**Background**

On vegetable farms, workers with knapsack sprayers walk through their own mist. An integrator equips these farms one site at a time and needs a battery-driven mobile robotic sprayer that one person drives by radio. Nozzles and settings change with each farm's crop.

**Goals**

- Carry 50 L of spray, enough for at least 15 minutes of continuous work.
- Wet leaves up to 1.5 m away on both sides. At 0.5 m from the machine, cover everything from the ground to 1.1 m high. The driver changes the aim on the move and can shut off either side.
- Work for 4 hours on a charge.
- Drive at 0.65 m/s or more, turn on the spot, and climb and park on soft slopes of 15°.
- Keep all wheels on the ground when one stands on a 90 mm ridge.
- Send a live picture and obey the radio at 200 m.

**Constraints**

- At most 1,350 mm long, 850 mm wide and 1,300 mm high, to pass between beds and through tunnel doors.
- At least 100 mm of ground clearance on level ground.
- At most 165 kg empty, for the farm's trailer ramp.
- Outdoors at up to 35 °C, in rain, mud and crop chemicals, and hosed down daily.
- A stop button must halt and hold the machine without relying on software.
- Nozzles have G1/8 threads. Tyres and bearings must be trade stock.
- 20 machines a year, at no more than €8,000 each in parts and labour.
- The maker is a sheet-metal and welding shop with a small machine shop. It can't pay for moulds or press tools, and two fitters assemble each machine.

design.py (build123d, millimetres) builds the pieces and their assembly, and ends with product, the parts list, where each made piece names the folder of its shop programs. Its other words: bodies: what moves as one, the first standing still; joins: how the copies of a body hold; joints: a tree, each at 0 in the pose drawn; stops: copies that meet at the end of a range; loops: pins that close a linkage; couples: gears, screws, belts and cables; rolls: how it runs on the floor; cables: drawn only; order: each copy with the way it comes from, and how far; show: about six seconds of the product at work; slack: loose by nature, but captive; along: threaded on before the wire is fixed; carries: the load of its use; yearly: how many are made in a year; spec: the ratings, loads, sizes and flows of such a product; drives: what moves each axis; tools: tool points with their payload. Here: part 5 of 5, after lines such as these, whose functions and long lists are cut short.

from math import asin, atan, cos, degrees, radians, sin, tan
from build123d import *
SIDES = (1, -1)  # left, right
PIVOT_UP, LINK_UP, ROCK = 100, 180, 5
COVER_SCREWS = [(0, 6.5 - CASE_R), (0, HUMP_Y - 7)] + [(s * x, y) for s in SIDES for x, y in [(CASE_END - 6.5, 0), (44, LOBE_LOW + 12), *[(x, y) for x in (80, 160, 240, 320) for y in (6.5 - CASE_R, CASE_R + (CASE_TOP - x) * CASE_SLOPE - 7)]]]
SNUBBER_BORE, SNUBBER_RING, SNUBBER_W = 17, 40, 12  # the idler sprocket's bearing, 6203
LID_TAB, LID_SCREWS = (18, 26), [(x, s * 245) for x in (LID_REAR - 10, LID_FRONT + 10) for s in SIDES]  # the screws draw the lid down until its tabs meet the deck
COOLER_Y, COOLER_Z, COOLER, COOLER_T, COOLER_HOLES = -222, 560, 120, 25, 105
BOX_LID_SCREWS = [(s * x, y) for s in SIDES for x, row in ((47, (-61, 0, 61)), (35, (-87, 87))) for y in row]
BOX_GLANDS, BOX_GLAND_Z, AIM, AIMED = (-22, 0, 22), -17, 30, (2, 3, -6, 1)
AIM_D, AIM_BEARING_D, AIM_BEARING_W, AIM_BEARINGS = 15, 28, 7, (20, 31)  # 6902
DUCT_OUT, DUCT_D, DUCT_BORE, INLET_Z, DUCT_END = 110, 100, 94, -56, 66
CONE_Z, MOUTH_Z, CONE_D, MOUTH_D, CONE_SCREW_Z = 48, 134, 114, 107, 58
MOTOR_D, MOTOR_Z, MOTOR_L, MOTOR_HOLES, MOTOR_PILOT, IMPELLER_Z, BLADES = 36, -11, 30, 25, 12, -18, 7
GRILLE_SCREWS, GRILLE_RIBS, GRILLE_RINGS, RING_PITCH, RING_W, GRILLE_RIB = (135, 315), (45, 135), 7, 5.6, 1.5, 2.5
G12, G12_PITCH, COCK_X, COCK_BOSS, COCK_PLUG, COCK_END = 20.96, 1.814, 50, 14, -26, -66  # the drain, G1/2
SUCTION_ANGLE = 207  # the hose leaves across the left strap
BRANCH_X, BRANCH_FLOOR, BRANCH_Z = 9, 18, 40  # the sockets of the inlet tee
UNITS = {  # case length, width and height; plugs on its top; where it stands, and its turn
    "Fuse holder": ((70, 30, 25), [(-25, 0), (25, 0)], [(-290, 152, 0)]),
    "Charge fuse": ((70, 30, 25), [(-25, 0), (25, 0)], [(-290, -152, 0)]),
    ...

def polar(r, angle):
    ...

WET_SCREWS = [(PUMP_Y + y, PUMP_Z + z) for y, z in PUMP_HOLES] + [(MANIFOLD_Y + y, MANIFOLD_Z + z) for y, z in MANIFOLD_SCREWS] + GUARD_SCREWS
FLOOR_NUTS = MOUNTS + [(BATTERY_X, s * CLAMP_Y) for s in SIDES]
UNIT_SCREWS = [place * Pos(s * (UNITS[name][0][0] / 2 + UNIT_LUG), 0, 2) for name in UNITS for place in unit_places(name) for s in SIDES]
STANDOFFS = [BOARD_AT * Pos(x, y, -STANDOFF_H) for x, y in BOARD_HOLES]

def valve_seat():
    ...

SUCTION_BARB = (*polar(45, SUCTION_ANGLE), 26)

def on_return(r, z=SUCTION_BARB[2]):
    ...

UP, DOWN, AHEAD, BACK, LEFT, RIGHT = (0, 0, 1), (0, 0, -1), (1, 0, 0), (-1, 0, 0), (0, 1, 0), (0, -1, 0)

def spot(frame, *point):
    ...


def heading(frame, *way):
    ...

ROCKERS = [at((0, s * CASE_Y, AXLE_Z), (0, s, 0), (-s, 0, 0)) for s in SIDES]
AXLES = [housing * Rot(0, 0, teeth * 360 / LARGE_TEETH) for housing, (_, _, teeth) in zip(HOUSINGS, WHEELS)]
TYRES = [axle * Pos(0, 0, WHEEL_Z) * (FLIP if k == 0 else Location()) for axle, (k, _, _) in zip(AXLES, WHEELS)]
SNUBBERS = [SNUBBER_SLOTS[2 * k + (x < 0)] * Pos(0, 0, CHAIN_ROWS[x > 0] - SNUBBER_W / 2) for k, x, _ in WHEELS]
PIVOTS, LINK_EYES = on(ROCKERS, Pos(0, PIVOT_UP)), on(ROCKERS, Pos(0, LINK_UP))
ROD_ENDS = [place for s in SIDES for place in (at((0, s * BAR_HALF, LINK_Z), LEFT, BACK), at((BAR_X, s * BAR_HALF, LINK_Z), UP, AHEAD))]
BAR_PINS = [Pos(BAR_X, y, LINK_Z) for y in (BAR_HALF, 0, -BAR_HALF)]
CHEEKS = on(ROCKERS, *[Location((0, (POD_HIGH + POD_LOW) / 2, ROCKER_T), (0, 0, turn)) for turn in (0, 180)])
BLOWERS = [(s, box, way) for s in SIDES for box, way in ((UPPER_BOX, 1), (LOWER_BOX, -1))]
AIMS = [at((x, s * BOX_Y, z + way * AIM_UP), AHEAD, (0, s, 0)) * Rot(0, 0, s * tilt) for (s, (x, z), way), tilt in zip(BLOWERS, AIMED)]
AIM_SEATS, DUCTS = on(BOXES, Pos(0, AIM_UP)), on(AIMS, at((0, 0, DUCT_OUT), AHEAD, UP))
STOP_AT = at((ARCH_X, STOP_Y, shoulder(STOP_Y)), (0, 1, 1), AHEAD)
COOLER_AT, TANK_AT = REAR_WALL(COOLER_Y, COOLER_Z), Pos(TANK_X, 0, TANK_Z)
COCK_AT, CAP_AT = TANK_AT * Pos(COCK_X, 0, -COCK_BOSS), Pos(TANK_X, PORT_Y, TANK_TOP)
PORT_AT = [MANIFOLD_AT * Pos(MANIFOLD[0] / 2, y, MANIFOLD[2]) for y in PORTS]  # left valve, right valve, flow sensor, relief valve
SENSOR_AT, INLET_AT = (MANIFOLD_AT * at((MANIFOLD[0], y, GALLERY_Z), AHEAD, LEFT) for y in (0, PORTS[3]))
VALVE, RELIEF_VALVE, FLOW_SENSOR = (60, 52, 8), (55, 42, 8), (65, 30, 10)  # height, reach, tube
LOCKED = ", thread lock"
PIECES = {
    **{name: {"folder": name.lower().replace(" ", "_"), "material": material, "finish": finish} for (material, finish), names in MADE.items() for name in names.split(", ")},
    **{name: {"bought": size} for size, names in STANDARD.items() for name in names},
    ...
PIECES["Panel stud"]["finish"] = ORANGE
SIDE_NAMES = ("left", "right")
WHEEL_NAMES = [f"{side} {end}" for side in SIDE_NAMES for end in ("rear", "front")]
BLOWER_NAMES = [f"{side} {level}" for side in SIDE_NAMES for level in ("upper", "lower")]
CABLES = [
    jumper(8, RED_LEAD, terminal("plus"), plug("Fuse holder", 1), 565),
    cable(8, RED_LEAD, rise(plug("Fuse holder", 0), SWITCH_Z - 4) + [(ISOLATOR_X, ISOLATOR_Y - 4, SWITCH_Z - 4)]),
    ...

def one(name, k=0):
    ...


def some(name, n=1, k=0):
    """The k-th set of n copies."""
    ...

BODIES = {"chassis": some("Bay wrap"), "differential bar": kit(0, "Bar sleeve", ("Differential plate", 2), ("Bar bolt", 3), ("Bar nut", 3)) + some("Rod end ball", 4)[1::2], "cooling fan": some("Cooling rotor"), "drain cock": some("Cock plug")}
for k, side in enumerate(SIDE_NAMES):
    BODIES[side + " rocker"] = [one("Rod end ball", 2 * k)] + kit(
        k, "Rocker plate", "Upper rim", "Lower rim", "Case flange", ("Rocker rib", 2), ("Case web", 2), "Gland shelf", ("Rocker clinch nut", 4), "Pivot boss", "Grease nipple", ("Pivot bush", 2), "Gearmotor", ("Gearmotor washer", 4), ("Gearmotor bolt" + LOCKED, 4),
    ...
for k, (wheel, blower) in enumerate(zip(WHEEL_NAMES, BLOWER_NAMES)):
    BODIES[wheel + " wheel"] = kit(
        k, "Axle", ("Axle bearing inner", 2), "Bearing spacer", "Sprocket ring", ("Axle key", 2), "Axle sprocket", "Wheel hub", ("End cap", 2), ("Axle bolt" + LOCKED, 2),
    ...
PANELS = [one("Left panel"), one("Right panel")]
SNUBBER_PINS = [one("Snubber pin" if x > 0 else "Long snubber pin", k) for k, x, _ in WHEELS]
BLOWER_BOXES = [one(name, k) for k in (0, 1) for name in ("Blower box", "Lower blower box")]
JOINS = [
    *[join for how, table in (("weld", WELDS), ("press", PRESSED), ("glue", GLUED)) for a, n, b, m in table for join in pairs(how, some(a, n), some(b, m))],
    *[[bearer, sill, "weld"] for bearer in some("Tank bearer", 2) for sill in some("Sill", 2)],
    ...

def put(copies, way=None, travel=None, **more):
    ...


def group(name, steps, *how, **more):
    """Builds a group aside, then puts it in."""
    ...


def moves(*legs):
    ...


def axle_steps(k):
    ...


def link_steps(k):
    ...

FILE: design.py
def rocker_steps(k):
    side, out, inward = SIDE_NAMES[k], heading(ROCKERS[k], *UP), heading(ROCKERS[k], *DOWN)
    return group(side + " rocker", [
        put(one("Rocker plate", k)), put(some("Rocker clinch nut", 4, k), inward, 20), put(one("Pivot boss", k), out, 80), put(one("Upper rim", k), inward, 70), put(one("Lower rim", k), inward, 70),
        put(some("Case web", 2, k), inward, 70), put(one("Case flange", k), inward, 30), put(some("Rocker rib", 2, k), out, 30), put(one("Gland shelf", k), out, 30), put(one("Grease nipple", k), UP, 40),
        put(one("Pivot bush", 2 * k), inward, 30), put(one("Pivot bush", 2 * k + 1), out, 30), put(one("Stub shaft", k), inward, 110), put(one("Pivot washer", k), out, 20), put(one("Pivot bolt" + LOCKED, k), out, 30),
        put(one("Link bolt", k), out, 110),
        *group(side + " gearmotor", [
            put([one("Gearmotor", k), one("Gearmotor shaft", k)]), put(one("Drive key", k), heading(ROCKERS[k], *AHEAD), 60), put(one("Drive sprocket", k), inward, 50),
            put(one("Drive cap", k), inward, 20), put(one("Drive bolt" + LOCKED, k), inward, 40)], out, 130),
        put(some("Gearmotor washer", 4, k), out, 20), put(some("Gearmotor bolt" + LOCKED, 4, k), out, 160),
        *axle_steps(2 * k), *axle_steps(2 * k + 1),
        *[step for i in (2 * k, 2 * k + 1) for step in group(WHEEL_NAMES[i] + " snubber", [
            put(SNUBBER_PINS[i]), put([one("Snubber", i), one("Snubber inner ring", i)], inward, 30), put(one("Snubber circlip", i), in_place="opened")], inward, 70)],
        put(some("Snubber slider", 2, k), out, 40), put(some("Snubber washer", 2, k), out, 40), put(some("Snubber bolt" + LOCKED, 2, k), out, 40), put(some("Chain", 2, k), in_place="wound"),
        put(some("Hatch gasket", 2, k), out, 150), put(some("Chain hatch", 2, k), out, 150), put(some("Chain hatch screw" + LOCKED, 8, k), out, 150),
        put(one("Case gasket", k), inward, 120), put(one("Chain cover", k), inward, 120), put(some("Cover screw" + LOCKED, len(COVER_SCREWS), k), inward, 20),
        put(one("Link spacer", k), inward, 70), *group(side + " link", link_steps(k), inward, 70), put(one("Link nut", k), inward, 50),
        *group(side + " side box", [put(one("Side box", k)), *[put(one("Box cheek", 2 * k + i), heading(CHEEKS[2 * k + i], *AHEAD), 30) for i in (0, 1)]], out, 150),
        put(some("Side box screw" + LOCKED, 4, k), out, 150),
    ], out, 230)


def wheel_steps(k):
    out, inward = heading(AXLES[k], *UP), heading(AXLES[k], *DOWN)
    return group(WHEEL_NAMES[k] + " wheel", [
        put(one("Tyre", k)), *group(WHEEL_NAMES[k] + " rim", [put(one("Outer rim half", k)), put(one("Tyre valve", k), heading(AXLES[k], *-valve_seat().z_dir), 40)], out, 60),
        put(one("Rim half", k), inward, 60), put(some("Rim bolt", 4, k), inward, 70), put(some("Rim nut", 4, k), out, 60),
    ], out, 110) + [put(some("Wheel washer", 4, k), out, 60), put(some("Wheel nut", 4, k), out, 60)]


def mast_steps(k):
    out, inward = (0, SIDES[k], 0), (0, -SIDES[k], 0)
    return group(SIDE_NAMES[k] + " mast", [
        put(one("Mast", k)), put([one("Rail", k), one("Arm", k)], AHEAD, 30), put(one("Arm foot", k), AHEAD, 30), put(some("Gusset", 2, k), out, 30), put(one("Mast plate", k), out, 20),
        put(some("Mast sleeve", 2, k), out, 40), put(some("Rail sleeve", 2, k), out, 40), put(one("Rail eye", k), UP, 40),
        put(one("Mast plug", k), UP, 20), put(one("Rail plug", k), AHEAD, 20), put(one("Hose tee", k), inward, 20), put(one("Tee screw", k), inward, 30),
    ], BACK, 640) + [
        put(some("Foot washer", 2, k), out, 40), put(some("Foot bolt", 2, k), path=moves((BACK, 50), (out, 60))), put(some("Foot nut", 2, k), path=moves((AHEAD, 20), (out, 60))),
        put(one("Post washer", k), UP, 20), put(one("Post bolt" + LOCKED, k), UP, 50), put(one("Rail plate", k), inward, 20), put(some("Rail bolt" + LOCKED, 2, k), inward, 50)]


def panel_steps(k):
    out, inward = (0, SIDES[k], 0), (0, -SIDES[k], 0)
    steps = [put(PANELS[k]), put(some("Panel stud", 4, k), out, 45), put(some("Panel spacer", 4, k), inward, 45)] + [put(one("Battery gauge"), out, 20)] * k
    return group(SIDE_NAMES[k] + " panel", steps, out, 70) + [put(some("Panel nut", 4, k), path=moves((inward, 40), (UP, 170)))]


def blower_steps(k):
    name, (s, _, way), duct = BLOWER_NAMES[k], BLOWERS[k], DUCTS[k]
    out, inward, mouth, inlet = (0, s, 0), (0, -s, 0), heading(duct, *UP), heading(duct, *DOWN)
    rear, front = ([one("Aim bearing outer", 2 * k + i), one("Aim bearing inner", 2 * k + i)] for i in (0, 1))
    cone = [
        *group(name + " nozzle", [put(one("Nozzle bar", k)), put(one("Nozzle", k), mouth, 20), *group(name + " holder", [put(one("Nozzle holder", k)), put(one("Nozzle seal", k), mouth, 20)], inlet, 20)], mouth, 80),
        put(one("Cone screw", 3 * k + 1), AHEAD, 20), put(one("Cone screw", 3 * k + 2), BACK, 20)]
    motor = [put([one("Fan motor", k), one("Fan rotor", k)]), put(one("Motor spider", k), inlet, 40), put(some("Fan motor screw" + LOCKED, 4, k), inlet, 40)]
    barrel = [
        put(one("Duct", k)), *group(name + " motor", motor, inlet, 90), put(some("Spider screw", 3, k), inlet, 70), put(one("Impeller", k), inlet, 50),
        put(one("Impeller nut", k), inlet, 40), put(one("Grille", k), inlet, 20), *[put(one("Grille screw", 2 * k + i), heading(duct, *polar(1, angle), 0), 20) for i, angle in enumerate(GRILLE_SCREWS)],
        *group(name + " cone", [put(one("Cone", k)), *cone], mouth, 30), put(one("Cone screw", 3 * k), AHEAD, 20)]
    spindle = [  # a sleeve backs the front inner ring while the shaft goes in; the rear bearing is pressed by both its rings at once
        put(one("Aim housing", k)), put(one("Aim stop pin", k), AHEAD, 20), put(front, AHEAD, 20), put(one("Aim shaft", k), AHEAD, 40), put(one("Aim spacer", k), BACK, 30), put(rear, BACK, 30),
        put(one("Circlip", k), in_place="opened"), put(one("Aim O-ring", k), BACK, 30)]
    return [put(some("Box spacer", 2, k // 2), inward, 20)] * (way > 0) + group(name + " blower", [
        put(BLOWER_BOXES[k]), put(some("Box sleeve", 2, k), out, 120), *group(name + " spindle", spindle, AHEAD, 30), put(some("Aim housing screw", 4, k), AHEAD, 30),
        put([one("Aim servo", k), one("Servo output", k)], BACK, 60), put(one("Fan driver", k), BACK, 60), put(some("Servo screw", 4, k), BACK, 70),
        put([one("Fan socket", k), *some("Box gland", 2, k)], (0, 0, -way), 20), put(some("Box gland nut", 3, k), path=moves(((0, 0, way), 12), (BACK, 40))),
        put(one("Box gasket", k), BACK, 20), put(one("Box lid", k), BACK, 20), put(some("Box lid screw", len(BOX_LID_SCREWS), k), BACK, 20), put(one("Blower bracket", k), AHEAD, 20), put(some("Bracket screw" + LOCKED, 2, k), AHEAD, 20),
        *group(name + " duct", barrel, AHEAD, 30), put(some("Duct nut", 2, k), mouth, 160), put(some("Duct bolt", 2, k), AHEAD, 130),
    ], inward, 120) + [
        put(some("Box washer", 4, k)[::2], out, 20), put(some("Box bolt", 2, k), out, 170), put(some("Box washer", 4, k)[1::2], inward, 30), put(some("Box nut", 2, k), inward, 30)]


def each_side(name, travel):
    return [put(one(name, k), (0, s, 0), travel) for k, s in enumerate(SIDES)]


STOP_IN = heading(STOP_AT, *DOWN)
# Chassis, rockers, side boxes and masts are machined and coated after their last weld, before bushes, plugs and rubber parts go on.
ORDER = [
    put(one("Bay wrap")), put(some("Bay clinch nut", len(WET_SCREWS)), path=moves((BACK, 10), (LEFT, 260))), put(one("Bay web"), UP, 320), *each_side("Bay side", 20), put(one("Pivot tube"), LEFT, 280), put(one("Bar lug"), BACK, 30),
    *each_side("Sill", 30), put(one("Cross tube"), BACK, 40), *each_side("Outrigger", 40), put(some("Stop post", 4), DOWN, 40), put(some("Stop cap", 4), DOWN, 20), put(some("Tank bearer", 2), UP, 30), put(some("Bearer sleeve", 4), UP, 40),
    *group("tub", [put(one("Body tub")), put(some("Floor clinch nut", len(FLOOR_NUTS)), DOWN, 20)], UP, 40),
    *group("shell", [put(one("Body shell")), put(some("Deck clinch nut", len(LID_SCREWS)), DOWN, 20), put(one("Vent hood"), AHEAD, 20)], UP, 230), *each_side("Post", 40), put(some("Post cap", 2), UP, 20),
    put(some("Post sleeve", 4), BACK, 40), put(some("Lid bar", 2), UP, 60), put(some("Side bar", 2), UP, 60), *each_side("Arch stay", 40),
    *group("arch", [
        put(one("Inner strap")), *each_side("Nut plate", 20), put(one("Arch face", 0), BACK, 20), put(one("Outer strap"), AHEAD, 100),
        put(one("Arch face", 1), AHEAD, 20), put(some("Antenna pod", 2), UP, 60), put(some("Pod cap", 2), UP, 20)], UP, 260),
    put(some("Sill plug", 2), AHEAD, 20), put(some("Buffer", 4), DOWN, 200), put(some("Stub dowel", 2), UP, 400),
    put(one("Loom grommet"), UP, 40), put(one("Loom grommet", 1), RIGHT, 40), put(one("Loom grommet", 2), LEFT, 40), put(one("Loom grommet", 3), AHEAD, 20),
    put(some("Motor socket", 2), DOWN, 30), *[put(one("Socket nut", k), path=moves((UP, 30), ((0, -s, 0), 40), (UP, 170))) for k, s in enumerate(SIDES)],
    put(some("Lead grommet", 2), BACK, 20), put(one("Lead grommet", 2), LEFT, 20),

    *rocker_steps(0), *rocker_steps(1), put(some("Stub bolt" + LOCKED, 2), UP, 350),
    put(one("Bar bush"), path=moves((UP, 12), (BACK, 50))), put(one("Bar sleeve"), DOWN, 30), put(one("Differential plate", 0), DOWN, 30),
    put(one("Differential plate", 1), BACK, 60), put(some("Bar nut", 3), BACK, 40), put(some("Bar bolt", 3), DOWN, 60),
    *[step for k in range(4) for step in wheel_steps(k)],

    put(one("Pump"), AHEAD, 100), put(some("Pump screw" + LOCKED, 4), AHEAD, 90),
    *group("manifold", [
        put(one("Manifold")), put(one("Gallery plug"), LEFT, 20), put(one("Pressure sensor"), AHEAD, 20), put(one("Inlet tee"), AHEAD, 20), put([*some("Solenoid valve", 2), one("Relief valve"), one("Flow sensor")], UP, 20)], AHEAD, 100),
    put(some("Manifold bolt" + LOCKED, 2), AHEAD, 90), put(one("Pump guard"), AHEAD, 100), put(some("Guard screw" + LOCKED, 4), AHEAD, 110),

    put([one("Isolator"), one("Charge socket")], BACK, 50), put(some("Switch nut", 2), path=moves((AHEAD, 70), (UP, 100))), put(some("Wall gland", 2), BACK, 20), put(some("Wall gland nut", 2), path=moves((AHEAD, 70), (UP, 170))),
    put([one("Cooling fan"), one("Cooling rotor")], BACK, 30), put(one("Fan guard"), BACK, 20), put(one("Filter mat"), BACK, 20), put(one("Filter cover"), BACK, 20), put(some("Fan screw", 4), BACK, 60),
    put(one("Stop button"), heading(STOP_AT, *UP), 60), put(one("Switch nut", 2), path=moves((STOP_IN, 45), (RIGHT, 115), (DOWN, 80))),
    *[step for k, (out, inward) in enumerate(((BACK, AHEAD), (AHEAD, BACK))) for step in (put(one("Camera", k), out, 30), put(one("Camera nut", k), path=moves((inward, 25), (DOWN, 90))))],
    put(some("Antenna", 2), UP, 30), put(one("Arch hatch"), DOWN, 20), put(some("Hatch screw", 2), DOWN, 20),
    *mast_steps(0), *mast_steps(1), *panel_steps(0), *panel_steps(1),

    put(one("Battery pad"), UP, 520), put(one("Battery"), UP, 520), *group("battery clamp", [put(one("Battery clamp")), put(one("Clamp pad"), DOWN, 10)], UP, 220), put(some("Clamp screw" + LOCKED, 2), UP, 220),
    put(some("Rubber mount", 4), UP, 220),
    *group("electrics", [
        put(one("Equipment plate")), put(some("Standoff", len(STANDOFFS)), DOWN, 20), put(some("Plate clinch nut", len(UNIT_SCREWS)), DOWN, 20),
        put([one(name, k) for name in UNITS for k in range(len(UNITS[name][2]))], UP, 20),
        put(some("Unit screw" + LOCKED, len(UNIT_SCREWS)), UP, 70), put(one("Control board"), UP, 60), put(some("Board screw" + LOCKED, len(STANDOFFS)), UP, 60)], path=moves((UP, 10), (BACK, 20), (UP, 200))),
    put(some("Mount screw" + LOCKED, 4), UP, 200),
    *group("lid", [put(one("Lid")), put(one("Lid gasket"), DOWN, 30)], path=moves((UP, 22), (BACK, 20), (UP, 60))),
    put(some("Lid screw" + LOCKED, len(LID_SCREWS)), UP, 40),

    *[step for k in range(4) for step in blower_steps(k)],
    *group("tray", [put(one("Tank tray")), put(some("Tray stud", 4), UP, 60)], UP, 60), put(some("Tray nut", 4), DOWN, 30),
    *group("tank", [put(one("Tank")), put(one("Filler cap"), UP, 40), put(one("Vent cap"), UP, 30), put(one("Suction fitting"), UP, 340), put([one("Drain cock"), one("Cock plug")], DOWN, 20)], UP, 220),
    put(some("Tank strap", 2), in_place="tied"), put(some("Mast tie", 2), in_place="tied"),
]


def hinge(name, base, frame, axis, **more):
    return {"name": name, "type": "hinge", "on": base, "moves": more.pop("moves", name), "at": spot(frame, 0, 0, 0), "axis": axis, **more}


def each(names, word, value):
    return {f"{name} {word}": value for name in names}


BAR_SWING = 2.1
product = {
    "name": "Agricultural mobile robotic sprayer",
    "yearly": 20,
    "pieces": PIECES,
    "bodies": BODIES,
    "joins": JOINS,
    "joints": [
        *[hinge(side + " rocker", "chassis", PIVOTS[k], LEFT, range=[-ROCK, ROCK], holds_by="load") for k, side in enumerate(SIDE_NAMES)],  # the ground moves them, and they move the bar
        hinge("differential bar", "chassis", BAR_PINS[1], UP, range=[-BAR_SWING, BAR_SWING], holds_by="load"),
        *[{**hinge(side + " link", side + " rocker", ROD_ENDS[2 * k], AHEAD), "type": "ball", "slack": True} for k, side in enumerate(SIDE_NAMES)],  # a link may roll a little in its two rod ends
        *[hinge(side + " drive", side + " rocker", ROCKERS[k], LEFT) for k, side in enumerate(SIDE_NAMES)],
        *[hinge(name + " wheel", SIDE_NAMES[k // 2] + " rocker", TYRES[k], LEFT) for k, name in enumerate(WHEEL_NAMES)],
        *[hinge(name + " snubber", SIDE_NAMES[k // 2] + " rocker", SNUBBERS[k] * Pos(0, 0, SNUBBER_W / 2), LEFT) for k, name in enumerate(WHEEL_NAMES)],
        *[hinge(name + " aim", "chassis", AIMS[k] * Pos(0, 0, AIM_BEARINGS[1]), (BLOWERS[k][0], 0, 0), moves=name + " blower", range=[-AIM - AIMED[k], AIM - AIMED[k]]) for k, name in enumerate(BLOWER_NAMES)],
        *[hinge(name + " fan", name + " blower", DUCTS[k] * Pos(0, 0, MOTOR_Z), heading(DUCTS[k], *UP)) for k, name in enumerate(BLOWER_NAMES)],
        hinge("cooling fan", "chassis", COOLER_AT * Pos(0, 0, COOLER_T / 2), BACK),
        hinge("drain cock", "chassis", COCK_AT * Pos(0, 0, COCK_PLUG), BACK, range=[0, 90], holds_by=[one("Drain cock"), one("Cock plug")]),
    ],
    "stops": [{"joint": side + " rocker", "at": way * ROCK, "between": [one("Upper rim", k), one("Buffer", 2 * k + i)]} for k, side in enumerate(SIDE_NAMES) for i, way in enumerate((1, -1))],
    "loops": [{"type": "ball", "between": [side + " link", "differential bar"], "at": spot(ROD_ENDS[2 * k + 1], 0, 0, 0), "axis": UP} for k, side in enumerate(SIDE_NAMES)],
    "couples": [
        {"follows": f"{name} {word}", "drive": SIDE_NAMES[k // 2] + " drive", "between": [one(piece, k), one("Drive sprocket", k // 2)], "belt": one("Chain", k), **more}
        for word, piece, more in (("wheel", "Axle sprocket", {}), ("snubber", "Snubber", {"crossed": True})) for k, name in enumerate(WHEEL_NAMES)],  # a snubber runs on the chain's back
    "rolls": {"along": AHEAD, "wheels": [[name + " wheel", one("Tyre", k)] for k, name in enumerate(WHEEL_NAMES)], "driven_by": "left rear wheel"},  # it also steers, by running its sides at different speeds
    "drives": [
        *[{"joint": side + " drive", "by": [one("Gearmotor", k), one("Gearmotor shaft", k)], "rated": 54, "peak": 108, "speed": 450, "brake": True} for k, side in enumerate(SIDE_NAMES)],
        *[{"joint": name + " aim", "by": [one("Aim servo", k), one("Servo output", k)], "rated": 1.2, "peak": 3.5, "speed": 120} for k, name in enumerate(BLOWER_NAMES)],
        *[{"joint": name + " fan", "by": [one("Fan motor", k), one("Fan rotor", k)], "rated": 0.045, "peak": 0.1, "speed": 60000} for k, name in enumerate(BLOWER_NAMES)],
        {"joint": "cooling fan", "by": [one("Cooling fan"), one("Cooling rotor")], "rated": 0.008, "peak": 0.015, "speed": 15000},
    ],
    "tools": [{"on": one("Tank tray"), "at": spot(TANK_AT, 0, 0, 0), "payload_kg": 50}],
    "carries": [{"on": [one("Tank tray")], "newtons": 500}],
    "cables": CABLES,
    "order": ORDER,
    "show": [
        {"move": {**each(SIDE_NAMES, "drive", 180), **each(BLOWER_NAMES, "fan", 720), **each(BLOWER_NAMES, "aim", 24), "cooling fan": 360}, "seconds": 1.5},
        {"move": {**each(SIDE_NAMES, "drive", 360), **each(BLOWER_NAMES, "fan", 1800), **each(BLOWER_NAMES, "aim", -22), "cooling fan": 720}, "seconds": 1.5, "steady": True},
        {"move": {**each(SIDE_NAMES, "drive", 540), **each(BLOWER_NAMES, "fan", 2880), **each(BLOWER_NAMES, "aim", 24), "cooling fan": 1080}, "seconds": 1.5, "steady": True},
        {"move": {**each(SIDE_NAMES, "drive", 720), **each(BLOWER_NAMES, "fan", 3600), **each(BLOWER_NAMES, "aim", 0), "cooling fan": 1440}, "seconds": 1.5},
    ],
    "spec": {
        "grams": 130000, "volts": 48, "watts": 500, "run_hours": 4, "use": "agricultural vehicle, outdoor",
        "flows": [  # the solenoid and relief valves are drawn open
            {"of": "water", "bar": 6, "in": spot(INLET_AT, BRANCH_X, BRANCH_FLOOR + 8, BRANCH_Z), "out": spot(PORT_AT[3], 0, 0, RELIEF_VALVE[0] + 8), "bore": 4},
            *[{"of": "water", "bar": 6, "in": spot(PORT_AT[2], 0, 0, FLOW_SENSOR[0] + 8), "out": spot(port, 0, 0, VALVE[0] + 8), "bore": 4} for port in PORT_AT[:2]],
            {"of": "water", "bar": 0, "in": spot(CAP_AT, *on_return(43)), "out": spot(CAP_AT, *polar(43, SUCTION_ANGLE), SUCTION_BARB[2]), "bore": 4},
            {"of": "water", "bar": 0, "in": spot(COCK_AT, 0, 0, 10), "out": spot(COCK_AT, 0, 0, COCK_END + 2), "open": {"drain cock": 90}, "shut": {"drain cock": 0}, "bore": 8},
            {"of": "air", "bar": 0, "in": spot(DUCTS[0], 0, 35, INLET_Z + 6), "out": spot(DUCTS[0], 0, 35, MOUTH_Z - 3)},
        ],
    },
}
